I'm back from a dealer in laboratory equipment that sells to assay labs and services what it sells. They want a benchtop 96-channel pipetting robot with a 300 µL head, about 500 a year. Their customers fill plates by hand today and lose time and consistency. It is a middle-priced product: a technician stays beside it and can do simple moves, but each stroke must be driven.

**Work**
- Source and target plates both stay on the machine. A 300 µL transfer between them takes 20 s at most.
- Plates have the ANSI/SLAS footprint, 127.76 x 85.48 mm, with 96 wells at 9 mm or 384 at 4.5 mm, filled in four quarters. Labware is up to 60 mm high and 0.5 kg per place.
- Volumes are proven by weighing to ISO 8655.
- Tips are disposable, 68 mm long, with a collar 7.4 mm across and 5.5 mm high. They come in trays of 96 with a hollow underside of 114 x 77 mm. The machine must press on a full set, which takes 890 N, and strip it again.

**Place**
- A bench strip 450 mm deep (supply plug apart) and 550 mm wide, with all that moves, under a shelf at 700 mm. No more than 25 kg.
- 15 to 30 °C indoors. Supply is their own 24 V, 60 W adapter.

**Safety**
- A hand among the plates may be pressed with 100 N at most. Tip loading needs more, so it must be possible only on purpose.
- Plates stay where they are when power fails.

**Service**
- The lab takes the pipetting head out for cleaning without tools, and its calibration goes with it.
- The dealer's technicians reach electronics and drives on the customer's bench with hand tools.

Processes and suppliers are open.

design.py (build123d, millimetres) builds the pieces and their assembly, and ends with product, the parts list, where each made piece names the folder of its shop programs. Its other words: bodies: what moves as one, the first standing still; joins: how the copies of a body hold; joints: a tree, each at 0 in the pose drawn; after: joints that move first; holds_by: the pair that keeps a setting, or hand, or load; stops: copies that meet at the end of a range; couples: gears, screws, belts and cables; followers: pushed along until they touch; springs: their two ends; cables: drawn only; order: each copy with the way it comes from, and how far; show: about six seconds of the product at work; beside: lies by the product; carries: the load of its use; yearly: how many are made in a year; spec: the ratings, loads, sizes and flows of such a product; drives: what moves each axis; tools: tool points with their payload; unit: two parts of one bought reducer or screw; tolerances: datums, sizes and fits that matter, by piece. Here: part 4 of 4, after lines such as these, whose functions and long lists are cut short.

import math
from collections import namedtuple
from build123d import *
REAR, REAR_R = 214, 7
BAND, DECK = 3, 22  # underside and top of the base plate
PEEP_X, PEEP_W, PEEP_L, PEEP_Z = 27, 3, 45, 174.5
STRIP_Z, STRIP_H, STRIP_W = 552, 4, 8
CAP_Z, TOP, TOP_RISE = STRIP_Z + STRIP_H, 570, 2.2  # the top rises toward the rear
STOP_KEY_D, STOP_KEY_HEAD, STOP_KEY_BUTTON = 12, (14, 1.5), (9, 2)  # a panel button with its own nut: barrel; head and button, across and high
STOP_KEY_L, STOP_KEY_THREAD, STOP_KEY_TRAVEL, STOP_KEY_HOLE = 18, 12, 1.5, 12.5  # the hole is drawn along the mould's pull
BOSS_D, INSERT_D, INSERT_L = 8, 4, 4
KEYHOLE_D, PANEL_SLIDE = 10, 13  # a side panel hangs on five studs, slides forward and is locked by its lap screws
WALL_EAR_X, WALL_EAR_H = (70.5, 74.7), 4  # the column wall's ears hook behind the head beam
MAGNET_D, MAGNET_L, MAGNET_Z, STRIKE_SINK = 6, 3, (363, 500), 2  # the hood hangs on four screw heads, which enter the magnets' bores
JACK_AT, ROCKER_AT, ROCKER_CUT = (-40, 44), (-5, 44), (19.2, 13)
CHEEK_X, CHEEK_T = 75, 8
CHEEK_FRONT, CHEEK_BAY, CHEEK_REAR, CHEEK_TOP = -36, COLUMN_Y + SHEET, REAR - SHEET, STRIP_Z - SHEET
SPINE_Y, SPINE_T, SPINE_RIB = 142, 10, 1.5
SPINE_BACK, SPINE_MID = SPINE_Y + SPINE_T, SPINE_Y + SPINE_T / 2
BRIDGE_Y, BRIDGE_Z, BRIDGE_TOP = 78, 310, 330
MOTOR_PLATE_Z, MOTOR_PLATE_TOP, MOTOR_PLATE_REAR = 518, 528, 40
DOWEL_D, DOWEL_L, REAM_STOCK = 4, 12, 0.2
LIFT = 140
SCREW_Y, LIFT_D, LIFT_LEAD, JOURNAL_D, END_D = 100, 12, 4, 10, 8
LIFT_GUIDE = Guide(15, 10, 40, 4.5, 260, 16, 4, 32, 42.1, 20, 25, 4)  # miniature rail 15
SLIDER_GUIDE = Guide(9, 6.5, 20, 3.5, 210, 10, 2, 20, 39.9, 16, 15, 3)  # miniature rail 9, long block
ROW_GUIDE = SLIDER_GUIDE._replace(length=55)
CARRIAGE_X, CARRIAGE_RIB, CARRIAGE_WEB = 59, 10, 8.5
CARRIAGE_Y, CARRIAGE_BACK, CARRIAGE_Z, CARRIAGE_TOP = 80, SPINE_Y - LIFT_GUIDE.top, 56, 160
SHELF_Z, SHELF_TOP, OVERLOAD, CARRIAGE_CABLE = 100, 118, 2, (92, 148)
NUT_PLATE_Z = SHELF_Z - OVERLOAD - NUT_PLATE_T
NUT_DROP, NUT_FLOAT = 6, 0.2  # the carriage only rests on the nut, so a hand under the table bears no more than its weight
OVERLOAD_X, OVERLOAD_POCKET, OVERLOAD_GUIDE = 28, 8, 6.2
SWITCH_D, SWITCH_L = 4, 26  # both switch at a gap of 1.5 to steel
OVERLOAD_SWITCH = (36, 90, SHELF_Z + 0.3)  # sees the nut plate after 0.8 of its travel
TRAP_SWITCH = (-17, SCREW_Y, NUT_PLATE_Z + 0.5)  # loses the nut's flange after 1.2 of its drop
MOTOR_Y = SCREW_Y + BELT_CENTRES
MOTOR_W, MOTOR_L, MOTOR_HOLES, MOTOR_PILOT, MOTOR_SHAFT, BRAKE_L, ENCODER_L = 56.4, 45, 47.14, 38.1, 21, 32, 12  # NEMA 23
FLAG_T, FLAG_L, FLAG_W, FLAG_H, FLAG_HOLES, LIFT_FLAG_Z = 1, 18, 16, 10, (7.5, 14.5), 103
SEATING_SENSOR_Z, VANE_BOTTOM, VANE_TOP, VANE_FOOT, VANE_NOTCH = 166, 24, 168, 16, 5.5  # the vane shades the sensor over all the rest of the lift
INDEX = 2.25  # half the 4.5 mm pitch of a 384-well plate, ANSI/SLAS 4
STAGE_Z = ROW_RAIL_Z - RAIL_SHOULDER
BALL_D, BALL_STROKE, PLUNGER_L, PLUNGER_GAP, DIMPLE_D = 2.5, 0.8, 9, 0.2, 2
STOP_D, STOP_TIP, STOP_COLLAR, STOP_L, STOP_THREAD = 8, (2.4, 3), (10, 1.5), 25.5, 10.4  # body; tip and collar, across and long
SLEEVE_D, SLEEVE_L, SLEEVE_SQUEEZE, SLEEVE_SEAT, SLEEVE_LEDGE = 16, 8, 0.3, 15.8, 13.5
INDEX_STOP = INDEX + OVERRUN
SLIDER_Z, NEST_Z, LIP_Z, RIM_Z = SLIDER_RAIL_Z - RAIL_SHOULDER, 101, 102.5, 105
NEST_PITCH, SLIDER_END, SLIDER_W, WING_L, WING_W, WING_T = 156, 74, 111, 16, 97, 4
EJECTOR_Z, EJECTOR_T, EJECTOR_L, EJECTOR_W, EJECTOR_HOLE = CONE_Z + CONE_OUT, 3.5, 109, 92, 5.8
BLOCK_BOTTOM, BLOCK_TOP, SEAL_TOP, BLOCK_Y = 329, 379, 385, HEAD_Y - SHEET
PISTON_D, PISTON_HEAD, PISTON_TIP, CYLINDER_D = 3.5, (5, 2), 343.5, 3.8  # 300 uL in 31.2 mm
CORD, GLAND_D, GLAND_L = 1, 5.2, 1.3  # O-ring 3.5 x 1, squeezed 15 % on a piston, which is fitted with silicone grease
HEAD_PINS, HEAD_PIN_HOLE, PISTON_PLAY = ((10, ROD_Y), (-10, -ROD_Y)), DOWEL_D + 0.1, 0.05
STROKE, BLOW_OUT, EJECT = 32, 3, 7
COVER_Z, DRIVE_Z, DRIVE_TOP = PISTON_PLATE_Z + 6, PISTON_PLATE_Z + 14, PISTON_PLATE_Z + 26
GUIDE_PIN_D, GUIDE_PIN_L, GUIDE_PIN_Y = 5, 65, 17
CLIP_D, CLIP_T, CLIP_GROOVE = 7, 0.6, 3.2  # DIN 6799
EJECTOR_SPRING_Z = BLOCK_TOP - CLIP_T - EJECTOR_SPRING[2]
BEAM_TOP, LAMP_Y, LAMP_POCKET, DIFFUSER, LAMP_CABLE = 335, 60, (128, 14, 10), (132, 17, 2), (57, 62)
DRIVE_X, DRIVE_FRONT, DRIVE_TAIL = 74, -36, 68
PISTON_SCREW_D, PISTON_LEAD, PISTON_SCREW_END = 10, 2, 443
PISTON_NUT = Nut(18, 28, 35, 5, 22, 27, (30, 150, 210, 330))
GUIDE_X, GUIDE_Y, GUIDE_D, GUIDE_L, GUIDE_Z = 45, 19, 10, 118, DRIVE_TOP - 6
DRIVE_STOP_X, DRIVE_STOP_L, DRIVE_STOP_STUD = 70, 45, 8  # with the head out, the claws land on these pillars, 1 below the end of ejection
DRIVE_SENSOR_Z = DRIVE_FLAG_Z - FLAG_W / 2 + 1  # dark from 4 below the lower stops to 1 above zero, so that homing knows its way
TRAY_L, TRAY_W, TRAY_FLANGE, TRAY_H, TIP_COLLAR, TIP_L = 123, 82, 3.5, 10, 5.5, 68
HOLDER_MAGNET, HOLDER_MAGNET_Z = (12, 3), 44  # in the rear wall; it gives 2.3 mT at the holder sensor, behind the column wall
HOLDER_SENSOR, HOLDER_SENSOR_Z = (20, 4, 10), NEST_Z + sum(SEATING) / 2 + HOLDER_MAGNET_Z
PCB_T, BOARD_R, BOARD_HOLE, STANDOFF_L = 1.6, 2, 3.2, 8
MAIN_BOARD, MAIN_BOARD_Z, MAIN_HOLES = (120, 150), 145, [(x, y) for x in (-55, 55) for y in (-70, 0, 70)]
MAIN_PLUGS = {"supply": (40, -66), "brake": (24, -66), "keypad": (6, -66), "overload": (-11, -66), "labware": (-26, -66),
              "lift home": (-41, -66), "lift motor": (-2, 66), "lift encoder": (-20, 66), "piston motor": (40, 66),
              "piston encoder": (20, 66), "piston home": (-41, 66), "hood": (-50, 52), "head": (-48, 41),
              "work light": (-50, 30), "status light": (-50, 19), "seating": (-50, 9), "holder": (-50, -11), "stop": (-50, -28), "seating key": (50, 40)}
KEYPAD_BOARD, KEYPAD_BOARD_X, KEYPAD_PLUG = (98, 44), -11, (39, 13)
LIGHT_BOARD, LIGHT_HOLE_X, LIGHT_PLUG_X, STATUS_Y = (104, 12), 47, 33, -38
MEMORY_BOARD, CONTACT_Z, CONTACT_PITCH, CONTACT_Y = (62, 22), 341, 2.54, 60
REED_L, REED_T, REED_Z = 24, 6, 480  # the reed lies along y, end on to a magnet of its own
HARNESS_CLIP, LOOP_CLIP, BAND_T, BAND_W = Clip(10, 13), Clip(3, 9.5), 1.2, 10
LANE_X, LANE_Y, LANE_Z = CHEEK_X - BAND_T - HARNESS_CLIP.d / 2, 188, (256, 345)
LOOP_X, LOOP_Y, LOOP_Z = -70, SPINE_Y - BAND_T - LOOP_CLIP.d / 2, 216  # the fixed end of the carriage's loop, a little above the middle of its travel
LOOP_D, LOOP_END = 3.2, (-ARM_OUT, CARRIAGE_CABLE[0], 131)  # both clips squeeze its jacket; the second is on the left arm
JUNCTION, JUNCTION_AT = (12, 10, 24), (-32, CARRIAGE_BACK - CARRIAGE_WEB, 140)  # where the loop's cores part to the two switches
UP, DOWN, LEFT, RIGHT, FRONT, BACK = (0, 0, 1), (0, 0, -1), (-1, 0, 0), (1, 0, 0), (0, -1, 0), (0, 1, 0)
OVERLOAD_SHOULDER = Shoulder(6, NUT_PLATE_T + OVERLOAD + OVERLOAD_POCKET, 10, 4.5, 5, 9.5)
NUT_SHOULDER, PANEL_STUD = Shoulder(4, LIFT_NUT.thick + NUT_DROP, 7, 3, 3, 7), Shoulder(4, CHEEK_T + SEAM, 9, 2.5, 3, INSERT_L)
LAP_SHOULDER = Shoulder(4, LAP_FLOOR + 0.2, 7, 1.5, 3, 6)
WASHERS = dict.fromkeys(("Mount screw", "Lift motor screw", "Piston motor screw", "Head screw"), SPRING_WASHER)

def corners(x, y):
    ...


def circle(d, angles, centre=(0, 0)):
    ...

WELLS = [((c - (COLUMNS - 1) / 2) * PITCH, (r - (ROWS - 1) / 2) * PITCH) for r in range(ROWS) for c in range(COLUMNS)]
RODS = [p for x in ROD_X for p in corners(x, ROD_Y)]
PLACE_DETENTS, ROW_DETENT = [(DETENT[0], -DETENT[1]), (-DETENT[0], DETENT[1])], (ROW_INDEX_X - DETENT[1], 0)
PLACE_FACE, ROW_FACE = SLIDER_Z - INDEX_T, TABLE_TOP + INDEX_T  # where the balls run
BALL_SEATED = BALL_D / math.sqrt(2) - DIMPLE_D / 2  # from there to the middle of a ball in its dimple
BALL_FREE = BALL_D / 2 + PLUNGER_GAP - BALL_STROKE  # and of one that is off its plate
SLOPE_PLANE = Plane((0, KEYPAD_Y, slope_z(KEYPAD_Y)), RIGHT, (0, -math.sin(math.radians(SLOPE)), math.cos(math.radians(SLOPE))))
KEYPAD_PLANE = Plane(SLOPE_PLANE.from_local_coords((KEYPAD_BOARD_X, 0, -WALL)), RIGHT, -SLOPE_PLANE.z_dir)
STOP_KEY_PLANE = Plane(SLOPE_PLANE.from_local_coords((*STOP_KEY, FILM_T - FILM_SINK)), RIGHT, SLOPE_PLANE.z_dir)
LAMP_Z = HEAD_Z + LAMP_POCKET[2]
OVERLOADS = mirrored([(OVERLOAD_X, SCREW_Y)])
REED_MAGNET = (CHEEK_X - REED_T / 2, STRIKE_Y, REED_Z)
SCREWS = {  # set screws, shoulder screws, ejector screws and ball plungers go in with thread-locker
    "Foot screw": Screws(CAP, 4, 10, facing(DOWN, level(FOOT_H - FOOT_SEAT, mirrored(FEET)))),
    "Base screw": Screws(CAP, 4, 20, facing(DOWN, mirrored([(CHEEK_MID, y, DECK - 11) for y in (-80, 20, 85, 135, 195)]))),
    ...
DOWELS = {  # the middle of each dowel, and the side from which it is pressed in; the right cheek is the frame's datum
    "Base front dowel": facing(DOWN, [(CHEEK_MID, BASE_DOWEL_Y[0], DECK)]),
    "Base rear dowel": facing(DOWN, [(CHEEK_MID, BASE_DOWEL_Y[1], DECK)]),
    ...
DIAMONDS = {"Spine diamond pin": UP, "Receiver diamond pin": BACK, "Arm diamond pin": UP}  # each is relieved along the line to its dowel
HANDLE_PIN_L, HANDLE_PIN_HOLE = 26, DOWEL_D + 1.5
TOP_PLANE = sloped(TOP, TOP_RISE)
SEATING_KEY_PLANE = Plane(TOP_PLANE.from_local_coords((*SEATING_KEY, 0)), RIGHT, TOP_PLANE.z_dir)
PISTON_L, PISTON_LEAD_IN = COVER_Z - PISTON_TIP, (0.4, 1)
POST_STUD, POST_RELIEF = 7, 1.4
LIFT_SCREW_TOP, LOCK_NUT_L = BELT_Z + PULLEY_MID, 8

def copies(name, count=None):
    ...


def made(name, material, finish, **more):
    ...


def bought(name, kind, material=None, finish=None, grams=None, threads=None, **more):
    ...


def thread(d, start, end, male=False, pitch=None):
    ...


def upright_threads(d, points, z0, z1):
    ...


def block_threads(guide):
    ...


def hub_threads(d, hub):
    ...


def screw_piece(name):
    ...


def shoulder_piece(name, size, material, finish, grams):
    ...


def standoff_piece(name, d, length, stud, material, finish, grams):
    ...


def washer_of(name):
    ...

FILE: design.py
def put(names, way=None, travel=0):
    step = {"put": [names] if isinstance(names, str) else list(names)}
    return {**step, "from": way, "travel": travel} if way else step


def fit(name, only=None):
    """The steps that put in a set of screws or dowels, one step for each side, after their washers."""
    seats, length = (SCREWS[name].seats, SCREWS[name].length) if name in SCREWS else (DOWELS[name], DOWEL_L / 2)
    ways = [only] if only else list(dict.fromkeys(way for _, way in seats))
    parts = [washer_of(name), name] if name in WASHERS else [name]
    return [put([copy for copy, seat in zip(copies(part, len(seats)), seats) if seat[1] == way], way, length + 1) for way in ways for part in parts]


def pin(piece, only=None):
    """The steps that press a dowel and a diamond pin into each side of a piece."""
    return [*fit(f"{piece} dowel", only), *fit(f"{piece} diamond pin", only)]


def group(name, steps, way=None, travel=0):
    return [{"group": name, "steps": steps}, put("@" + name, way, travel)]


def hang(side, out, inward, studs):
    """A side panel gets its inserts and studs on the bench, goes on from the side and slides forward."""
    steps = [put(f"{side} side panel-1"), put(copies("Side panel insert", 10)[studs], inward, 6), put(copies("Side panel stud", 10)[studs], inward, 6)]
    return [{"group": f"{side} side", "steps": steps}, {"put": [f"@{side} side"], "path": [[0, PANEL_SLIDE, 0], [15 * out[0], 0, 0]]}]


def cable(d, *points, finish="black rubber"):
    """A cable through (point, direction) on the frame, or (point, direction, body)."""
    return {"d": d, "finish": finish, "through": [[p[2] if len(p) > 2 else "frame", list(p[0]), list(p[1])] for p in points]}


def plug(name):
    x, y = MAIN_PLUGS[name]
    return (-x, SPINE_BACK + STANDOFF_L + PCB_T, MAIN_BOARD_Z + y), BACK


ALU, ALU_SHEET, STAINLESS, COVERS = "aluminium 6061-T6", "aluminium 5052-H32", "stainless steel 304", "PC-ABS"
WHITE, WHITE_PAINT, BLUE, BLACK, GREY = "#f3f3f6 plastic", "#f3f3f6 paint", "#33489e plastic", "black anodised aluminium", "#8d8e96 anodised aluminium"
LIFT_MOTOR = "closed-loop stepper motor NEMA 23, 56 x 45, 0.65 N m, 2 A, with spring-applied brake 0.7 N m, 24 V 5 W, and 1000-line encoder for 3.3 V"
PISTON_MOTOR = "ball screw stepper motor NEMA 23, 56 x 45, 0.65 N m, 2 A, ball screw 10 x 2, preloaded bearings, with 1000-line encoder for 3.3 V"
LIFT_SCREW = "ball screw and nut 12 x 4, thread 258 long, 8.8 kN"
LIFT_RAIL = "profile rail and carriage miniature 15, standard, 260 long, 4.61 kN"

SLIDER_RAIL = "profile rail and carriage miniature 9, long, 210 long, 2.55 kN"
ROW_RAIL = f"profile rail and carriage miniature 9, long, {ROW_GUIDE.length} long, 2.55 kN"
ANGULAR, FORK = "angular contact ball bearing 7000, 10 x 26 x 8", "slotted optical switch, 5 mm slot, 24 V, PNP, on when "
PUSH_BUTTON = f"panel push button {STOP_KEY_D} mm, momentary, raised, normally closed, 2 A, with leads"
SEATING_BUTTON = PUSH_BUTTON.replace("closed", "open")
PLUNGER, O_RING = "stainless ball plunger M4 x 9, ball 2.5, 4 to 9 N", f"ORING {PISTON_D}x{CORD}"
PROXIMITY = f"inductive proximity switch, smooth barrel {SWITCH_D} x {SWITCH_L}, range 1.5 mm, 24 V, PNP, "
MOTOR_THREADS = upright_threads(4, corners(MOTOR_HOLES / 2, MOTOR_HOLES / 2), 0, -8)
CHANNELS = len(WELLS)
STAINLESS_SCREWS = ("Ejector screw", "Column wall screw", "Fascia screw", "Table screw", "Stage screw", "Slider rail screw", "Row block screw", "Row rail screw",
                    "Slider index screw", "Row index screw", "Stop post screw", "Nest block screw", "Holder clip screw", "Hood switch screw")
DOWEL_HOSTS = {"Base": "Right cheek-1", "Spine": "Spine-1", "Bridge": "Bridge-1", "Beam": "Head beam-1", "Motor plate": "Motor plate-1",
               "Arm": "Carriage-1", "Cone plate": "Cone plate-1", "Seal plate": "Seal plate-1"}

PIECES = {
    **made("Right side panel", COVERS, WHITE), **made("Left side panel", COVERS, WHITE), **made("Hood", COVERS, WHITE),
    **made("Top cap", COVERS, WHITE), **made("Base cover", COVERS, WHITE),
    **made("Light guide", "acrylic", "#9fdcf0 plastic"), **made("Diffuser", "acrylic", "#fffdf0 plastic"),
    **made("Keypad film", "PET", "clear"), **made("Loop guard", "PET", "clear"), **made("Label plate", "acrylic", "#a8a6b0 plastic"),
    **made("Column wall", ALU_SHEET, WHITE_PAINT), **made("Rear panel", ALU_SHEET, WHITE_PAINT), **made("Fascia", ALU_SHEET, WHITE_PAINT),
    **made("Top sheet", ALU_SHEET, "aluminium"), **made("Head plate", ALU_SHEET, GREY),
    **made("Base plate", ALU, "aluminium"), **made("Right cheek", ALU, BLACK), **made("Left cheek", ALU, BLACK),
    **made("Wall stay", ALU, BLACK), **made("Spine", ALU, BLACK), **made("Bridge", ALU, BLACK), **made("Head beam", ALU, GREY),
    **made("Receiver rail", "stainless steel 303", "stainless steel"), **made("Latch tab", "acetal (POM)", BLUE),
    **made("Bearing cap", STAINLESS, "stainless steel"), **made("Motor mount", STAINLESS, "stainless steel"), **made("Flag", STAINLESS, "stainless steel"),
    **made("Seating vane", STAINLESS, "stainless steel"), **made("Carriage", ALU, BLACK), **made("Nut plate", "steel C45", "blackened steel"),
    **made("Right arm", STAINLESS, "stainless steel"), **made("Left arm", STAINLESS, "stainless steel"),
    **made("Table", ALU, GREY), **made("Stage", ALU, BLACK), **made("Slider", ALU, "aluminium"),
    **made("Stop post", "stainless steel 420", "stainless steel"), **made("Index plate", "stainless steel 420", "stainless steel"),
    **made("Handle", "acetal (POM)", BLUE), **made("Nest block", "acetal (POM)", BLUE),
    **made("Motor plate", ALU, BLACK), **made("Drive plate", ALU, BLACK), **made("Pedestal", ALU, BLACK), **made("Claw", ALU, BLACK),
    **made("Cone plate", ALU, GREY), **made("Cylinder block", "acetal (POM)", "white plastic"), **made("Seal plate", ALU, GREY),
    **made("Piston plate", ALU, GREY), **made("Piston cover", ALU, GREY), **made("Ejector plate", ALU, "#a5a6ae anodised aluminium"),
    **made("Cone", "stainless steel 303", "chrome"), **made("Piston", STAINLESS, "stainless steel"),
    **made("Ejector rod", "stainless steel 303", "stainless steel"),
    **made("Tip holder", ALU, "aluminium"), **made("Holder clip", "stainless spring steel 301", "stainless steel", flexible=True),
    **made("Locating post", "stainless steel 303", "stainless steel", threads=[thread(4, (0, 0, -POST_RELIEF), (0, 0, -POST_STUD), True)]),
    **bought("Tip tray", "disposable tray for 96 tips", "PP", "#3050c8 plastic", 18, prop=True),
    **bought("Tip", "disposable pipette tip 300 uL", "PP", "clear", 0.35, prop=True),
    **made("Ejector spring", STAINLESS, "stainless steel"), **made("Overload spring", "spring steel", "steel"),
    **{name: piece for board in ("Main board", "Keypad board", "Light board", "Memory board") for name, piece in made(board, "FR4", "green plastic").items()},
    **bought("Lift motor", LIFT_MOTOR, "steel", "black paint", 780, MOTOR_THREADS), **bought("Lift motor rotor", LIFT_MOTOR, "steel", "steel", 160),
    **bought("Piston motor", PISTON_MOTOR, "steel", "black paint", 480, MOTOR_THREADS), **bought("Piston ball screw", PISTON_MOTOR, "steel", "ground steel", 190),
    **bought("Piston ball nut", PISTON_MOTOR, "steel", "ground steel", 55, upright_threads(4, circle(PISTON_NUT.circle, PISTON_NUT.angles), 0, -PISTON_NUT.thick)),
    **bought("Lift ball screw", LIFT_SCREW, "bearing steel", "ground steel", 250, [thread(JOURNAL_D, (0, 0, BRIDGE_TOP + LOCK_NUT_L + 2), (0, 0, BRIDGE_TOP - 1), True, 1)]),
    **bought("Lift ball nut", LIFT_SCREW, "bearing steel", "ground steel", 140),
    **bought("Lock nut", "self-locking bearing nut M10 x 1", "steel", "blackened steel", 10, [thread(JOURNAL_D, (0, 0, 0), (0, 0, LOCK_NUT_L), pitch=1)]),
    **bought("Fixed bearing inner ring", ANGULAR, "bearing steel", "ground steel", 6), **bought("Fixed bearing outer ring", ANGULAR, "bearing steel", "ground steel", 13),
    **bought("Foot bearing inner ring", "BEARING 608"), **bought("Foot bearing outer ring", "BEARING 608"),
    **bought("Screw pulley", "timing pulley HTD 3M, 40 teeth, 9 mm belt, bore 8, one flange", "aluminium 6061", "aluminium", 47, hub_threads(4, 28)),
    **bought("Motor pulley", "timing pulley HTD 3M, 20 teeth, 9 mm belt, bore 8", "aluminium 6061", "aluminium", 10, hub_threads(3, 14)),
    **bought("Belt", "timing belt HTD 3M, 3 mm pitch, 9 wide, endless, 255 long, 85 teeth", "rubber", "black rubber", 5, flexible=True),
    **bought("Lift rail", LIFT_RAIL, "bearing steel", "ground steel", 275), **bought("Lift block", LIFT_RAIL, "bearing steel", "ground steel", 59, block_threads(LIFT_GUIDE)),
    **bought("Slider rail", SLIDER_RAIL, "stainless steel", "ground steel", 80), **bought("Slider block", SLIDER_RAIL, "stainless steel", "ground steel", 26, block_threads(SLIDER_GUIDE)),
    **bought("Row rail", ROW_RAIL, "stainless steel", "ground steel", 21), **bought("Row block", ROW_RAIL, "stainless steel", "ground steel", 26, block_threads(ROW_GUIDE)),
    **bought("Ball bush", "linear ball bush 10 x 19 x 29, square flange with pilot, 372 N", "bearing steel", "ground steel", 52),
    **bought("Guide rod", f"hardened linear shaft 10 h6 x {GUIDE_L}, one end tapped M5", "bearing steel", "ground steel", 71, upright_threads(5, [(0, 0)], 0, 13)),
    **bought("Stop collar", "clamp collar 10 x 22 x 10 with urethane buffer", "aluminium 6061", "aluminium", 9),
    **bought("Buffer", "rubber buffer 10 x 10, one stud M4", "rubber", "black rubber", 3, [thread(4, (0, 0, 0), (0, 0, -8), True)]),
    **bought("Cable bush", "rubber cable grommet, hole 5.5, bore 3.2, 10 long", "rubber", "black rubber", 0.3),
    **bought("Foot", "screw-on instrument foot 20 x 10, M4", "rubber", "black rubber", 3),
    **shoulder_piece("Overload shoulder screw", OVERLOAD_SHOULDER, "alloy steel 12.9", "blackened steel", 8.2),
    **shoulder_piece("Nut shoulder screw", NUT_SHOULDER, "alloy steel 12.9", "blackened steel", 2.7),
    **shoulder_piece("Side panel stud", PANEL_STUD, "stainless steel", "stainless steel", 2.3),
    **shoulder_piece("Lap screw", LAP_SHOULDER, "stainless steel", "stainless steel", 1),
    **bought("Stop sleeve", f"polyurethane sleeve {STOP_D} x {SLEEVE_D} x {SLEEVE_L}, 95 Shore A", "TPU", "black rubber", 1.4),
    **bought("Stop post washer", "large or penny washer ISO7093 M4, 12 x 1, stainless steel", "stainless steel", "stainless steel", 0.77),
    **bought("Harness clip", f"nylon P-clip {HARNESS_CLIP.d} mm, {BAND_W} wide, M4", "PA6", "black plastic", 0.85),
    **bought("Loop clip", f"nylon P-clip {LOOP_CLIP.d} mm, {BAND_W} wide, M4", "PA6", "black plastic", 0.5),
    **bought("Ball plunger", PLUNGER, "stainless steel", "stainless steel", 0.7, [thread(4, (0, 0, -PLUNGER_L), (0, 0, 0), True)]),
    **bought("Plunger ball", PLUNGER, "hardened steel", "hardened steel", 0.06),
    **bought("Overload switch", PROXIMITY + "normally closed", "stainless steel", "stainless steel", 3),
    **bought("Trap switch", PROXIMITY + "normally open", "stainless steel", "stainless steel", 3),
    **bought("Switch junction", "junction block for two sensors, 4 poles, 24 x 12 x 10", "PA6", "black plastic", 4),
    **bought("Home sensor", FORK + "dark", "PBT", "black plastic", 3), **bought("Seating sensor", FORK + "light", "PBT", "black plastic", 3),
    **bought("Holder sensor", "magnetic proximity switch 20 x 10 x 4, 1 mT, 24 V, PNP, normally open, self-adhesive", "PBT", "black plastic", 2),
    **bought("Stop key", PUSH_BUTTON, "stainless steel", "stainless steel", 5, [thread(STOP_KEY_D, (0, 0, 0), (0, 0, -STOP_KEY_THREAD), True, 0.75)]),
    **bought("Stop key button", PUSH_BUTTON, "PA6", "#2c3460 plastic", 0.4),
    **bought("Stop key nut", PUSH_BUTTON, "brass", "nickel", 1.1, [thread(STOP_KEY_D, (0, 0, 0), (0, 0, 3), pitch=0.75)]),
    **bought("Seating key", SEATING_BUTTON, "stainless steel", "stainless steel", 5, [thread(STOP_KEY_D, (0, 0, 0), (0, 0, -STOP_KEY_THREAD), True, 0.75)]),
    **bought("Seating key button", SEATING_BUTTON, "PA6", BLUE, 0.4),
    **bought("Seating key nut", SEATING_BUTTON, "brass", "nickel", 1.1, [thread(STOP_KEY_D, (0, 0, 0), (0, 0, 3), pitch=0.75)]),
    **bought("Hood switch", "reed switch in a flat case, 24 x 14 x 6", "PA6", "black plastic", 3),
    **bought("Labware sensor", "reflective light-array sensor 55 x 10 x 5, 24 V, PNP, self-adhesive", "PC", "black plastic", 5),
    **bought("Contact block", "spring contact block, 4 poles, 2.54 pitch", "PBT", "black plastic", 4),
    **standoff_piece("Standoff", 3, STANDOFF_L, 6, "brass", "brass", 1.6),
    **standoff_piece("Drive stop", 4, DRIVE_STOP_L, DRIVE_STOP_STUD, "steel", "zinc steel", 15),
    **bought("Supply socket", "JACK 5.5x2.1"), **bought("Socket nut", "ISO4035 M8x1"),
    **bought("Power switch", "rectangular rocker switch 21 x 15, cut-out 19.2 x 13, 1-pole, 6 A", "PA6", "black plastic", 4),
    **bought("Hood magnet", f"MAGNET {MAGNET_D}x{MAGNET_L}"), **bought("Ejector clip", f"DIN6799 {CLIP_GROOVE}"),
    **bought("Holder magnet", "MAGNET {}x{}".format(*HOLDER_MAGNET)), **bought("Status light nut", "CLINCH M3"),
    **{washer_of(name): bought(name, "serrated conical spring washer M4, 4.3 x 7 x 0.5", "spring steel", "blackened steel", 0.09)[name]
       for name in WASHERS},  # drawn flat, as tightened
    **bought("Handle pin", f"grooved pin ISO 8740, {DOWEL_D} x {HANDLE_PIN_L}", "stainless steel", "stainless steel", 2.5),  # its grooves' ridges aren't drawn
    **bought("Guide pin", f"ISO2338 {GUIDE_PIN_D}x{GUIDE_PIN_L}"),
    **{name: {"bought": O_RING, "material": "rubber FKM", "finish": "black rubber"} for name in ("Piston seal", "Cone seal", "Tip seal")},
    **{name: {"bought": f"INSERT M3x{INSERT_L}"} for name in ("Side panel insert", "Top cap insert", "Base cover insert")},
    **{name: {"bought": f"ISO2338 {DOWEL_D}x{DOWEL_L}"} for name in DOWELS if name not in DIAMONDS},
    **{name: bought(name, f"diamond locating pin {DOWEL_D} x {DOWEL_L}, press-in shank p6", "hardened steel", "hardened steel", 0.9)[name] for name in DIAMONDS},
    **{name: screw_piece(name)[name] for name in SCREWS},
}

LIFT_STEPS = [
    put("Spine-1"), *pin("Spine"),
    put("Lift rail-1", FRONT, 12), put("Lift rail-2", FRONT, 12), *fit("Lift rail screw"),
    put(["Lift block-1", "Lift block-3"], DOWN, 60), put(["Lift block-2", "Lift block-4"], UP, 200),
    put(["Home sensor-1", "Seating sensor-1"], FRONT, 15), *fit("Lift sensor screw"), put("Loop clip-1", FRONT, 10), *fit("Loop clip screw", FRONT),
    *group("carriage", [put("Carriage-1"), *pin("Arm"), put("Flag-1", BACK, 10), *fit("Lift flag screw"), put("Seating vane-1", BACK, 10), *fit("Vane screw"),
                        put("Cable bush-2", RIGHT, 12), put("Switch junction-1", FRONT, 15), *fit("Junction screw")], FRONT, 20),
    *fit("Carriage screw"), put(copies("Overload spring", 2), DOWN, 12),
    *group("lift screw", [put(["Lift ball screw-1", "Lift ball nut-1"]), put("Nut plate-1", UP, 280), put(copies("Nut shoulder screw", 2), DOWN, 25),
                          put(["Foot bearing inner ring-1", "Foot bearing outer ring-1"], DOWN, 10)], DOWN, 350),
    put(copies("Overload shoulder screw", 2), DOWN, 32),
    put(["Overload switch-1", "Trap switch-1"], UP, 32), put(["Overload switch screw-1", "Trap switch screw-1"], FRONT, 16),
    put("Right arm-1", RIGHT, 10), put("Left arm-1", LEFT, 10), *fit("Arm screw"), put("Loop clip-2", LEFT, 10), *fit("Loop clip screw", LEFT),
    *group("bridge", [put("Bridge-1"), *fit("Bridge dowel"), put(["Buffer-3", "Buffer-4"], DOWN, 10)], UP, 65),
    *[put([f"Fixed bearing inner ring-{k}", f"Fixed bearing outer ring-{k}"], UP, 50) for k in (1, 2)],
    put("Bearing cap-1", UP, 35), *fit("Bearing cap screw"), put("Lock nut-1", UP, 35),
    put("Screw pulley-1", UP, 25), *fit("Screw pulley set screw"),
    *group("lift motor", [put(["Lift motor-1", "Lift motor rotor-1"]), put("Motor mount-1", UP, 25), *fit("Lift motor screw"),
                          put("Motor pulley-1", UP, 20), *fit("Motor pulley set screw")], BACK, 30), *fit("Mount screw"),
    {"put": ["Belt-1"], "in_place": "wound"},  # hooked over the motor pulley and slid down onto the screw pulley while the mount is loose, then tightened by its slots
]
DRIVE_STEPS = [
    put("Motor plate-1"), *fit("Motor plate dowel"), put(copies("Ball bush", 4), DOWN, 10), *fit("Bush screw"),
    put(["Piston motor-1", "Piston ball screw-1", "Piston ball nut-1"], UP, 90), *fit("Piston motor screw"), put("Pedestal-1", DOWN, 40),
    *group("drive plate", [put("Drive plate-1"), put(copies("Claw", 2), DOWN, 10), *fit("Claw screw"), put("Flag-2", RIGHT, 10), *fit("Piston flag screw"),
                           put(copies("Guide rod", 4), UP, 10), *fit("Guide rod screw"), put(copies("Stop collar", 2), UP, 85)], DOWN, 45),
    *fit("Pedestal screw"),
]
TOWER_STEPS = [
    *group("right cheek", [put("Right cheek-1"), *fit("Base front dowel"), *fit("Base rear dowel"),
                           put("Home sensor-2", LEFT, 15), *fit("Piston sensor screw"), put("Hood switch-1", LEFT, 10), *fit("Hood switch screw"),
                           put(copies("Harness clip", 4)[:2], LEFT, 10), *fit("Harness clip screw", LEFT),
                           *group("right receiver", [put("Receiver rail-1"), *pin("Receiver", RIGHT), put("Drive stop-1", UP, 10)], LEFT, 10), *fit("Receiver screw", RIGHT)]),
    *group("lift", LIFT_STEPS, LEFT, 15), *group("piston drive", DRIVE_STEPS, LEFT, 15),
    *group("beam", [put("Head beam-1"), *fit("Beam dowel"), put("Light board-1", DOWN, 12), *fit("Work light screw"), put("Diffuser-1", DOWN, 5),
                    put("Cable bush-1", UP, 12), put("Contact block-1", UP, 10), *fit("Contact block screw")], LEFT, 10), *fit("Cheek screw", RIGHT),
    *group("left cheek", [put("Left cheek-1"), put("Loop guard-1", RIGHT, 5), put(copies("Harness clip", 4)[2:], RIGHT, 10), *fit("Harness clip screw", RIGHT),
                          *group("left receiver", [put("Receiver rail-2"), *pin("Receiver", LEFT), put("Drive stop-2", UP, 10)], RIGHT, 10), *fit("Receiver screw", LEFT)], LEFT, 15),
    *fit("Cheek screw", LEFT), *fit("Hood strike screw"),
]
TABLE_STEPS = [
    put("Slider-1"), put(copies("Nest block", 2), UP, 10), *fit("Nest block screw"), put(copies("Slider rail", 2), DOWN, 10), *fit("Slider rail screw"),
    put(copies("Index plate", 2), DOWN, 10), *fit("Slider index screw"), put(copies("Slider block", 2), RIGHT, 55),
    *group("stage", [put("Stage-1"), *[put([f"Ball plunger-{k}", f"Plunger ball-{k}"], way, 12) for k, way in enumerate((UP, UP, DOWN), 1)],
                     put(copies("Handle pin", 2), FRONT, 12), put(copies("Row rail", 2), DOWN, 10), *fit("Row rail screw")], DOWN, 15),
    *fit("Stage screw"), put(copies("Row block", 2), BACK, 55),
    *group("table plate", [put("Table-1"), put("Stop sleeve-1", UP, 10), put("Stop post-1", UP, 10), put("Stop post washer-1", DOWN, 5), *fit("Stop post screw"),
                           put("Index plate-3", UP, 10), *fit("Row index screw")], DOWN, 25),
    *fit("Row block screw"),
]
HEAD_STEPS = [
    put("Cone plate-1"), *fit("Cone plate dowel"), put(copies("Cone", CHANNELS), UP, 35), put(copies("Cone seal", CHANNELS), UP, 4), put("Cylinder block-1", UP, 8),
    put(copies("Piston seal", CHANNELS), UP, 3), put(copies("Ejector spring", 8), UP, 32),
    *[step for k in range(1, 9) for step in group(f"ejector rod {k}", [put(f"Ejector rod-{k}"), put(f"Ejector clip-{k}", FRONT, 6)], UP, 72)],
    *group("seal plate", [put("Seal plate-1"), *fit("Seal plate dowel")], UP, 15), *fit("Head screw"),
    put(copies("Tip seal", CHANNELS), DOWN, 10), put("Ejector plate-1", DOWN, 15), *fit("Ejector screw"),  # while a pin vice can hold the rods' tops
    *group("pistons", [put("Piston plate-1"), put(copies("Piston", CHANNELS), UP, 60), put("Piston cover-1", UP, 5), *fit("Piston cover screw"),
                       put(copies("Guide pin", 4), UP, 68)], UP, 50),
    put("Head plate-1", FRONT, 5), put("Head plate-2", BACK, 5), *fit("Head plate screw"),
    put("Memory board-1", BACK, 5), *fit("Memory board screw"), put("Label plate-1", FRONT, 5),
]
KEY_OUT, KEY_IN = tuple(SLOPE_PLANE.z_dir), tuple(KEYPAD_PLANE.z_dir)
TOP_OUT, TOP_IN = tuple(TOP_PLANE.z_dir), tuple(-TOP_PLANE.z_dir)
ORDER = [
    put("Base plate-1"), put(copies("Foot", 4), DOWN, 10), *fit("Foot screw"), put(["Buffer-1", "Buffer-2"], UP, 10), put("Wall stay-1", UP, 10), *fit("Stay screw"),
    *group("tower", TOWER_STEPS, UP, 80), *fit("Base screw"),
    *hang("Right", RIGHT, LEFT, slice(0, 5)), *hang("Left", LEFT, RIGHT, slice(5, 10)),
    put(copies("Lap screw", 4)[:2], RIGHT, 10), put(copies("Lap screw", 4)[2:], LEFT, 10),
    *group("top sheet", [put("Top sheet-1"), put(copies("Status light nut", 2), DOWN, 5)], UP, 55), *fit("Top sheet screw"),
    put("Light board-2", UP, 5), *fit("Status light screw"), put("Light guide-1", UP, 10),
    *group("cap", [put("Top cap-1"), put(copies("Top cap insert", 4), DOWN, 6),
                   put(["Seating key-1", "Seating key button-1"], TOP_OUT, 20), put("Seating key nut-1", TOP_IN, 17)], UP, 50), *fit("Top cap screw"),
    put(copies("Standoff", 6), BACK, 8), put("Main board-1", BACK, 60), *fit("Main board screw"),
    {"group": "column wall", "steps": [put("Column wall-1"), put(copies("Labware sensor", 2), BACK, 5), put("Holder sensor-1", BACK, 5)]},
    {"put": ["@column wall"], "path": [[0, 0, -WALL_EAR_H - 1], [0, -135, 0]]}, *fit("Column wall screw"),
    *group("base cover", [put("Base cover-1"), put(copies("Base cover insert", 4), DOWN, 6), put("Keypad film-1", UP, 5),
                          put(["Stop key-1", "Stop key button-1"], KEY_OUT, 20), put("Stop key nut-1", KEY_IN, 17), put("Keypad board-1", DOWN, 20)], FRONT, 260),
    *fit("Base cover screw"),
    *group("table", TABLE_STEPS, UP, 30), *fit("Table screw"), put("Fascia-1", FRONT, 120), *fit("Fascia screw"), put("Handle-1", FRONT, 10),
    *group("head", HEAD_STEPS, FRONT, 110), put(copies("Latch tab", 2), FRONT, 10), *fit("Latch thumb screw"), *fit("Coupling thumb screw"),
    *group("rear panel", [put("Rear panel-1"), put("Supply socket-1", BACK, 15), put("Socket nut-1", FRONT, 13), put("Power switch-1", BACK, 22)], BACK, 25),
    *fit("Rear panel screw"),
    *group("hood", [put("Hood-1"), put(copies("Hood magnet", 5), BACK, 5)], FRONT, 90),
    put("Tip holder-1", UP, 10), put("Holder magnet-1", BACK, 5), put(copies("Locating post", 2), UP, 10), put("Tip tray-1", UP, 20),
    put("Holder clip-1", LEFT, 15), *fit("Holder clip screw"), put(copies("Tip", CHANNELS), UP, TIP_L),
]

# Supply: 24 V, 2.5 A from an outside adapter, through the socket, the rocker switch and the main board's fuse and diode.
# 3.3 V, 1 A from the main board's converter, for controller and radio, encoders, keypad and head memory.
# Lift motor and piston motor: each from its own TMC2226, by the motor cables; their encoders on the encoder plugs. The shunts cap the current
#   at 2 A peak a phase, which gives 0.46 N m and so 1300 N on either axis. The controller reads the seating force from the encoder's lag.
# Brake, in the lift motor: 24 V, 0.2 A, from a MOSFET with a clamp that lets it close fast, by the brake cable; it closes when the supply fails.
# Home, seating, holder and labware sensors: 24 V, PNP outputs into dividers, by their cables.
# Overload switch (rising) and trap switch (sinking): 24 V, PNP, each on its own core of the carriage's loop. Both conduct while all is well,
#   so that a broken core, a pulled plug or a blown fuse reads as a trip. At each homing the nut is run on 2 mm, and the trap switch must open.
# Stop key and hood switch: closed contacts in series, by the stop and hood cables.
# A latch on the main board enables both drivers and lets the brake open. Without the controller, it is dropped by the stop key, by the hood, and by
#   the switch that guards the way in which the lift is going; the table can still back off.
# Only to seat tips is the overload switch bridged, by gates that the controller can read but not drive, while four lines are high together:
#   the seating sensor is lit through the vane's notch (3 mm of lift, run at 2 mm/s), the holder sensor finds the tip holder's magnet,
#   and fingers stay on the last touch key, which has a chip of its own, and on the seating key. A timer passes these two only if they go down
#   within 0.5 s of each other. A dead emitter, a dirty slot, a stuck key or a broken lead forbids the bridge.
# Work light and status light: 24 V, 20 mA each, from MOSFETs. Head memory: I2C, through the contact block.
FLOOR_Z = DECK + 5


def upward(name, side, angle, *rest, d=4):
    """From the main board up a rear corner, through that side's two clips; angle is its place in the bundle."""
    (x, y), = circle(HARNESS_CLIP.d - d - 0.6, [angle], (side * LANE_X, LANE_Y))
    return cable(d, plug(name), ((x, y, LANE_Z[0] - BAND_W), UP), ((x, y, LANE_Z[1] + BAND_W / 2), UP), *rest)


def forward(name, x, z, *rest, d=3):
    """From the main board down, and forward through a notch in the spine."""
    (px, _, _), _ = plug(name)
    return cable(d, plug(name), (((px + x) / 2, LANE_Y - 6, 56), DOWN), ((x, SPINE_BACK + 6, z), FRONT), ((x, SPINE_Y - 6, z), FRONT), *rest)


SOCKET_TAG, SWITCH_TAGS = (JACK_AT[0], REAR - 13, JACK_AT[1]), [(ROCKER_AT[0] + x, REAR - 20, ROCKER_AT[1]) for x in (0, 7)]
OVERLOAD_TAG, TRAP_TAG = ((x, y, z + SWITCH_L) for x, y, z in (OVERLOAD_SWITCH, TRAP_SWITCH))
KEYPAD_TAG, STOP_TAG = tuple(KEYPAD_PLANE.from_local_coords((*KEYPAD_PLUG, PCB_T))), tuple(STOP_KEY_PLANE.offset(-STOP_KEY_L).origin)
JUNCTION_SIDE, JUNCTION_FRONT, END_X = JUNCTION_AT[0] + JUNCTION[0] / 2, JUNCTION_AT[1] - JUNCTION[1], LOOP_END[0] - BAND_T - LOOP_CLIP.d / 2
LOOP_R, LOOP_BEND_Z = (LOOP_Y - LOOP_END[1]) / 2, LOOP_END[2] - 2 * BAND_W  # the loop hangs in a U of 7 diameters' radius, which rolls up at half the lift
CABLES = [
    cable(1.8, (SOCKET_TAG, FRONT), ((-22, 182, JACK_AT[1]), RIGHT), (SWITCH_TAGS[0], BACK), finish="red plastic"),
    cable(1.8, (SWITCH_TAGS[1], FRONT), ((-18, 180, 64), LEFT), (plug("supply")[0], FRONT), finish="red plastic"),
    cable(1.8, (SOCKET_TAG, FRONT), ((-44, 184, 62), UP), (plug("supply")[0], FRONT)),
    cable(3, plug("brake"), ((-30, LANE_Y + 8, 110), UP), ((-44, LANE_Y + 8, 240), UP), ((-MOTOR_W / 2, LANE_Y + 4, BRIDGE_TOP - MOTOR_L - BRAKE_L / 2), RIGHT)),
    forward("keypad", 45, FLOOR_Z, ((45, 60, FLOOR_Z), FRONT), ((36, -95, 18), FRONT), ((KEYPAD_TAG[0], -124, 18), FRONT), (KEYPAD_TAG, UP)),
    forward("stop", 44, FLOOR_Z + 5, ((49, 60, FLOOR_Z + 3), FRONT), ((50, -40, 16), FRONT), ((STOP_TAG[0], -94, 16), FRONT), (STOP_TAG, KEY_OUT), d=2.5),
    forward("lift home", 55, FLOOR_Z + 6, ((54, 127, 46), UP), ((54, 135, 70), UP), ((CARRIAGE_X - 5, SPINE_Y - 4, LIFT_FLAG_Z - 3.5), UP)),
    cable(3, plug("seating"), ((48, LANE_Y - 4, 180), UP), ((32, 170, 222), UP), ((9, SPINE_BACK, 233), FRONT), ((6, SPINE_Y - 1, 212), DOWN),
          ((5, SPINE_Y - 4, SEATING_SENSOR_Z + 3.5), DOWN)),
    forward("holder", 50, FLOOR_Z + 5, ((50, 96, FLOOR_Z + 5), FRONT), ((44, 75, 56), UP), ((42, 74, 100), UP), ((42, CHEEK_BAY + 2, HOLDER_SENSOR_Z - 20), UP),
            ((HOLDER_SENSOR[0] / 2, CHEEK_BAY + 2, HOLDER_SENSOR_Z), LEFT), d=2.5),
    forward("labware", 50, FLOOR_Z, ((44, 92, FLOOR_Z), FRONT), ((PEEP_X + 6, 75, 52), UP), ((PEEP_X, 74, 100), UP), ((PEEP_X, CHEEK_BAY + 2.5, PEEP_Z - PEEP_L / 2 - 5), UP), d=2.5),
    cable(2.5, ((PEEP_X, CHEEK_BAY + 2.5, PEEP_Z + PEEP_L / 2 + 5), UP), ((0, 73, 220), LEFT), ((-PEEP_X, CHEEK_BAY + 2.5, PEEP_Z + PEEP_L / 2 + 5), DOWN)),
    cable(LOOP_D, plug("overload"), ((-20, LANE_Y, 115), UP), ((-53, LANE_Y, 240), UP), ((-53, SPINE_BACK, 275), FRONT), ((-60, 132, 256), DOWN),
          ((LOOP_X, LOOP_Y, LOOP_Z + BAND_W), DOWN), ((LOOP_X, LOOP_Y, LOOP_Z - BAND_W), DOWN),
          ((LOOP_X, LOOP_Y, LOOP_BEND_Z), DOWN), (((LOOP_X + END_X) / 2, LOOP_Y - LOOP_R, LOOP_BEND_Z - LOOP_R), FRONT), ((END_X, LOOP_END[1], LOOP_BEND_Z), UP),
          ((END_X, LOOP_END[1], LOOP_END[2] - BAND_W), UP, "carriage"), ((END_X, LOOP_END[1], CARRIAGE_CABLE[1] - 3 * LOOP_D), UP, "carriage"),
          ((END_X + 3 * LOOP_D, *CARRIAGE_CABLE), RIGHT, "carriage"), ((CARRIAGE_RIB - CARRIAGE_X + 2, *CARRIAGE_CABLE), RIGHT, "carriage"),
          ((JUNCTION_AT[0], JUNCTION_FRONT, CARRIAGE_CABLE[1]), BACK, "carriage")),
    cable(2, ((JUNCTION_SIDE, JUNCTION_FRONT + 3, JUNCTION_AT[2] - 4), RIGHT, "carriage"), ((*TRAP_SWITCH[:2], SHELF_TOP + 3), DOWN, "carriage"), (TRAP_TAG, DOWN, "nut plate")),
    cable(2, ((JUNCTION_SIDE, JUNCTION_FRONT + 3, JUNCTION_AT[2] + 6), RIGHT, "carriage"), ((12, JUNCTION_FRONT + 3, JUNCTION_AT[2] + 6), RIGHT, "carriage"),
          (OVERLOAD_TAG, DOWN, "carriage")),
    cable(5, plug("lift motor"), ((-18, LANE_Y - 6, 224), LEFT), ((-44, LANE_Y - 8, 262), UP), ((-MOTOR_W / 2, MOTOR_Y, BRIDGE_TOP - MOTOR_L + 6), RIGHT)),
    cable(4, plug("lift encoder"), ((18, MOTOR_Y - 4, 228), UP), ((16, MOTOR_Y - 4, BRIDGE_TOP - MOTOR_L - BRAKE_L - ENCODER_L), UP)),
    upward("piston motor", -1, 270, ((-8, 130, 545), UP), ((-8, 90, MOTOR_PLATE_TOP + MOTOR_L - 8), FRONT), ((-8, MOTOR_W / 2, MOTOR_PLATE_TOP + MOTOR_L - 6), FRONT), d=5),
    upward("piston encoder", -1, 90, ((0, 120, 545), UP), ((0, 70, MOTOR_PLATE_TOP + MOTOR_L + 2), FRONT), ((0, 21, MOTOR_PLATE_TOP + MOTOR_L + 6), FRONT)),
    upward("seating key", -1, 180, (tuple(SEATING_KEY_PLANE.offset(-STOP_KEY_L).origin), TOP_OUT), d=2),
    upward("piston home", 1, 144, ((66, 110, 430), FRONT), ((CHEEK_X - 6, DRIVE_TAIL + 5.8, DRIVE_SENSOR_Z), FRONT), d=3),
    upward("hood", 1, 288, ((70, 170, 440), UP), ((REED_MAGNET[0], 120, REED_Z), FRONT), ((REED_MAGNET[0], CHEEK_FRONT + REED_L, REED_Z), FRONT), d=2.5),
    upward("head", 1, 216, ((46, 150, 376), FRONT), ((32, 84, 346), FRONT), ((6, CONTACT_Y + 5, CONTACT_Z), FRONT), d=3),
    upward("work light", 1, 0, ((62, 150, 376), FRONT), ((58, 80, 356), FRONT), ((*LAMP_CABLE, BEAM_TOP + 2), DOWN), ((*LAMP_CABLE, LAMP_Z - 1), DOWN),
           ((LIGHT_BOARD[0] / 2 - 1, LAMP_Y + 4.5, LAMP_Z - 4), LEFT), ((LIGHT_PLUG_X, LAMP_Y + 2, LAMP_Z - PCB_T), LEFT), d=2),
    upward("status light", 1, 72, ((52, 110, 540), UP), ((56, 70, CAP_Z + 2), FRONT), ((56, -16, CAP_Z + 2), FRONT), ((LIGHT_PLUG_X, STATUS_Y, STRIP_Z + PCB_T), DOWN), d=2),
]
PISTON_SHOULDER_R = (CYLINDER_D + PISTON_HEAD[0]) / 4  # where a piston's head lies on the floor of its seat

SEATED_BALL_RANGE = [round(BALL_FREE - BALL_SEATED + travel, 2) for travel in (0, BALL_STROKE)]

product = {
    "name": "Benchtop 96-channel pipetting robot",
    "yearly": 500,
    "pieces": PIECES,
    "bodies": {
        "frame": ["Base plate-1"],
        "carriage": ["Carriage-1", "Right arm-1", "Left arm-1", "Table-1", "Fascia-1", "Flag-1", *copies("Lift block", 4), *copies("Row block", 2), "Stop post-1", "Index plate-3",
                     *copies("Overload shoulder screw", 2), *copies("Overload spring", 2), "Overload switch-1", "Overload switch screw-1", "Cable bush-2",
                     "Stop sleeve-1", "Stop post washer-1", "Seating vane-1", "Switch junction-1", "Loop clip-2", "Loop clip screw-2",
                     *[c for name in ("Carriage screw", "Arm screw", "Arm dowel", "Arm diamond pin", "Table screw", "Fascia screw", "Lift flag screw",
                                      "Vane screw", "Junction screw", "Row block screw", "Row index screw", "Stop post screw") for c in copies(name)]],
        "nut plate": ["Nut plate-1", *copies("Nut shoulder screw", 2), "Trap switch-1", "Trap switch screw-1"],
        "lift nut": ["Lift ball nut-1"],
        "lift screw": ["Lift ball screw-1", "Lock nut-1", "Screw pulley-1", "Foot bearing inner ring-1",
                       *copies("Fixed bearing inner ring", 2), *copies("Screw pulley set screw")],
        "lift rotor": ["Lift motor rotor-1", "Motor pulley-1", *copies("Motor pulley set screw")],
        "stage": ["Stage-1", "Handle-1", *copies("Handle pin", 2), *copies("Slider block", 2), *copies("Ball plunger", 3),
                  *copies("Row rail", 2), *copies("Row rail screw"), *copies("Stage screw")],
        "slider": ["Slider-1", *copies("Slider rail", 2), *copies("Nest block", 2), *copies("Index plate", 2),
                   *[c for name in ("Slider rail screw", "Slider index screw", "Nest block screw") for c in copies(name)]],
        "right ball": ["Plunger ball-1"],
        "left ball": ["Plunger ball-2"],
        "row ball": ["Plunger ball-3"],
        "pistons": ["Drive plate-1", "Pedestal-1", "Piston ball nut-1", "Piston plate-1", "Piston cover-1", "Flag-2", *copies("Claw", 2),
                    *copies("Guide rod", 4), *copies("Stop collar", 2), *copies("Guide pin", 4), *copies("Piston", CHANNELS),
                    *[c for name in ("Guide rod screw", "Pedestal screw", "Claw screw", "Piston flag screw", "Piston cover screw", "Coupling thumb screw") for c in copies(name)]],
        "piston screw": ["Piston ball screw-1"],
        "ejector": ["Ejector plate-1", *copies("Ejector rod", 8), *copies("Ejector clip", 8), *copies("Ejector screw")],
        "stop button": ["Stop key button-1"],
        "seating button": ["Seating key button-1"],
    },
    "joins": [
        *[[dowel, host, "press"] for piece, host in DOWEL_HOSTS.items() for name in DOWELS if name.startswith(piece) for dowel in copies(name)],
        *[[f"{name}-{k}", f"Receiver rail-{k}", "press"] for name in ("Receiver dowel", "Receiver diamond pin") for k in (1, 2)],
        *[[insert, "Right side panel-1" if k < 5 else "Left side panel-1", "press"] for k, insert in enumerate(copies("Side panel insert", 10))],
        *[[insert, "Top cap-1", "press"] for insert in copies("Top cap insert", 4)],
        *[[insert, "Base cover-1", "press"] for insert in copies("Base cover insert", 4)],
        *[[nut, "Top sheet-1", "press"] for nut in copies("Status light nut", 2)],
        *[[magnet, "Hood-1", "glue"] for magnet in copies("Hood magnet", 5)],
        *[[magnet, strike, "magnet"] for magnet, strike in zip(copies("Hood magnet", 4), copies("Hood strike screw"))],
        *[[pin, host, "press"] for pin in copies("Handle pin", 2) for host in ("Stage-1", "Handle-1")],
        *[[pin, "Piston cover-1", "press"] for pin in copies("Guide pin", 4)],
        *[[sensor, "Column wall-1", "glue"] for sensor in (*copies("Labware sensor", 2), "Holder sensor-1")],
        ["Keypad film-1", "Base cover-1", "glue"], ["Keypad board-1", "Base cover-1", "glue"], ["Loop guard-1", "Left cheek-1", "glue"],
        ["Diffuser-1", "Head beam-1", "glue"], ["Label plate-1", "Head plate-1", "glue"],  # these, and the sensors, by adhesive tape
        ["Cable bush-1", "Head beam-1", "press"], ["Cable bush-2", "Carriage-1", "press"],
        ["Stop sleeve-1", "Table-1", "press"], ["Holder magnet-1", "Tip holder-1", "glue"],
        ["Stop collar-1", "Guide rod-1", "clamp"], ["Stop collar-2", "Guide rod-4", "clamp"],
        ["Foot bearing inner ring-1", "Lift ball screw-1", "press"],  # up to the shoulder, while the screw's top stands on the anvil
        ["Power switch-1", "Rear panel-1", "snap"],
        ["Tip tray-1", "Tip holder-1", "rests"], *[[tip, "Tip tray-1", "rests"] for tip in copies("Tip", CHANNELS)],
    ],
    "joints": [
        {"name": "lift", "type": "slide", "on": "frame", "moves": "carriage", "at": [0, CARRIAGE_BACK, LIFT_FLAG_Z], "axis": UP, "range": [0, LIFT]},
        {"name": "overload", "type": "slide", "on": "carriage", "moves": "nut plate", "at": [0, SCREW_Y, NUT_PLATE_Z], "axis": UP, "range": [0, OVERLOAD]},
        {"name": "nut drop", "type": "slide", "on": "nut plate", "moves": "lift nut", "at": [0, SCREW_Y, NUT_PLATE_Z], "axis": UP, "range": [-NUT_DROP, 0],
         "holds_by": ["Lift ball nut-1", "Lift ball screw-1"]},  # the braked screw holds the nut, and the carriage's weight keeps the plate on it
        {"name": "lift screw", "type": "hinge", "on": "frame", "moves": "lift screw", "at": [0, SCREW_Y, BRIDGE_TOP], "axis": UP},
        {"name": "lift rotor", "type": "hinge", "on": "frame", "moves": "lift rotor", "at": [0, MOTOR_Y, BRIDGE_TOP], "axis": UP},
        {"name": "row index", "type": "slide", "on": "carriage", "moves": "stage", "at": [0, 0, STAGE_Z], "axis": BACK, "range": [-INDEX_STOP, INDEX_STOP],
         "holds_by": ["Plunger ball-3", "Index plate-3"]},
        {"name": "slider", "type": "slide", "on": "stage", "moves": "slider", "at": [0, 0, SLIDER_Z], "axis": RIGHT, "range": [-INDEX_STOP, NEST_PITCH + INDEX_STOP],
         "after": {"row index": INDEX}, "holds_by": ["Plunger ball-1", "Index plate-1"]},
        {"name": "right detent", "type": "slide", "on": "stage", "moves": "right ball", "at": [*PLACE_DETENTS[0], PLACE_FACE], "axis": DOWN, "range": SEATED_BALL_RANGE},
        {"name": "left detent", "type": "slide", "on": "stage", "moves": "left ball", "at": [*PLACE_DETENTS[1], PLACE_FACE], "axis": DOWN, "range": [0, BALL_STROKE]},
        {"name": "row detent", "type": "slide", "on": "stage", "moves": "row ball", "at": [*ROW_DETENT, ROW_FACE], "axis": UP, "range": SEATED_BALL_RANGE},
        {"name": "pistons", "type": "slide", "on": "frame", "moves": "pistons", "at": [0, 0, DRIVE_Z], "axis": UP, "range": [-BLOW_OUT - EJECT, STROKE]},
        {"name": "piston screw", "type": "hinge", "on": "frame", "moves": "piston screw", "at": [0, 0, MOTOR_PLATE_TOP], "axis": UP},
        {"name": "ejector", "type": "slide", "on": "frame", "moves": "ejector", "at": [0, 0, EJECTOR_Z], "axis": UP, "range": [-EJECT, 0]},
        {"name": "stop key", "type": "slide", "on": "frame", "moves": "stop button", "at": tuple(STOP_KEY_PLANE.origin), "axis": KEY_IN, "range": [0, STOP_KEY_TRAVEL]},
        {"name": "seating key", "type": "slide", "on": "frame", "moves": "seating button", "at": tuple(SEATING_KEY_PLANE.origin), "axis": TOP_IN, "range": [0, STOP_KEY_TRAVEL]},
    ],
    "stops": [
        {"joint": "lift", "at": 0, "between": ["Right arm-1", "Buffer-1"]},
        {"joint": "lift", "at": LIFT, "between": ["Carriage-1", "Buffer-3"]},
        {"joint": "overload", "at": 0, "between": ["Nut plate-1", "Overload shoulder screw-1"]},
        {"joint": "overload", "at": OVERLOAD, "between": ["Nut plate-1", "Carriage-1"]},
        {"joint": "nut drop", "at": 0, "between": ["Lift ball nut-1", "Nut plate-1"]},
        {"joint": "nut drop", "at": -NUT_DROP, "between": ["Lift ball nut-1", "Nut shoulder screw-1"]},
        {"joint": "row index", "at": -INDEX_STOP, "between": ["Stage-1", "Stop post-1"]},
        {"joint": "row index", "at": INDEX_STOP, "between": ["Stage-1", "Stop post-1"]},
        {"joint": "slider", "at": -INDEX_STOP, "between": ["Index plate-1", "Stop post-1"]},
        {"joint": "slider", "at": NEST_PITCH + INDEX_STOP, "between": ["Index plate-2", "Stop post-1"]},
        {"joint": "pistons", "at": -BLOW_OUT - EJECT, "between": ["Piston plate-1", "Seal plate-1"]},
        {"joint": "pistons", "at": STROKE, "between": ["Stop collar-1", "Ball bush-1"]},
        {"joint": "ejector", "at": 0, "between": ["Ejector clip-1", "Seal plate-1"]},
        {"joint": "ejector", "at": -EJECT, "between": ["Ejector clip-1", "Cylinder block-1"]},
    ],
    "couples": [
        {"follows": "lift screw", "drive": "lift", "ratio": -360 / LIFT_LEAD, "between": ["Lift ball screw-1", "Lift ball nut-1"], "unit": True},
        {"follows": "lift rotor", "drive": "lift screw", "between": ["Motor pulley-1", "Screw pulley-1"], "belt": "Belt-1"},
        {"follows": "piston screw", "drive": "pistons", "ratio": -360 / PISTON_LEAD, "between": ["Piston ball screw-1", "Piston ball nut-1"], "unit": True},
    ],
    "followers": [
        {"joint": "ejector", "between": ["Ejector rod-1", "Piston plate-1"], "toward": 1},
        *[{"joint": f"{name} detent", "between": [f"Plunger ball-{k}", f"Index plate-{k}"], "toward": -1} for k, name in enumerate(("right", "left", "row"), 1)],
    ],
    "springs": [
        *[{"copy": copy, "from": ["frame", [x, y, EJECTOR_SPRING_Z]], "to": ["ejector", [x, y, BLOCK_TOP - CLIP_T]]} for copy, (x, y) in zip(copies("Ejector spring", 8), RODS)],
        *[{"copy": copy, "from": ["nut plate", [x, y, SHELF_Z - OVERLOAD]], "to": ["carriage", [x, y, SHELF_Z + OVERLOAD_POCKET]]} for copy, (x, y) in zip(copies("Overload spring", 2), OVERLOADS)],
    ],
    "drives": [  # forces as the drivers' current limits them, at up to 5 mm/s; the full speeds are those without that load
        {"joint": "lift", "by": ["Lift motor-1", "Lift motor rotor-1"], "rated": 1000, "peak": 1300, "speed": 50, "brake": True},
        {"joint": "pistons", "by": ["Piston motor-1", "Piston ball screw-1"], "rated": 1000, "peak": 1300, "speed": 20},
    ],
    "tools": [{"on": "Slider-1", "at": [0, 0, NEST_Z], "payload_kg": 1}],
    "carries": [{"on": ["Slider-1"], "newtons": 10}],
    "beside": ["Tip holder-1"],
    "tolerances": {  # every piston's head keeps its play under the cover, and so finds the middle of its seal
        "Piston": {"datums": [[0, 0, PISTON_L]], "features": [{"at": [PISTON_SHOULDER_R, 0, PISTON_L - PISTON_HEAD[1]], "place": 0.01}]},
        "Piston plate": {"datums": [[0, 0, COVER_Z]],
                         "features": [{"at": [x + PISTON_SHOULDER_R, y, COVER_Z - PISTON_HEAD[1] - PISTON_PLAY], "place": 0.02} for x, y in WELLS]},
    },
    "cables": CABLES,
    "order": ORDER,
    "show": [
        {"move": {"lift": LIFT - 15}, "seconds": 1.1}, {"move": {"pistons": STROKE}, "seconds": 0.8}, {"move": {"lift": 70, "row index": INDEX}, "seconds": 0.6},
        {"move": {"slider": NEST_PITCH + INDEX}, "seconds": 0.9}, {"move": {"lift": LIFT - 15}, "seconds": 0.6},
        {"move": {"pistons": -BLOW_OUT}, "seconds": 0.8}, {"move": {"lift": 0, "pistons": -BLOW_OUT - EJECT}, "seconds": 1.1},
        {"move": {"slider": 0, "pistons": 0}, "seconds": 0.8}, {"move": {"row index": 0}, "seconds": 0.3},
    ],
    "spec": {
        "grams": 17400,
        "volts": 24, "watts": 60,
        "loads": [{"on": "Slider-1", "newtons": 890, "way": DOWN, "at": [0, 0, NEST_Z]}],  # seating 96 tips
    },
}
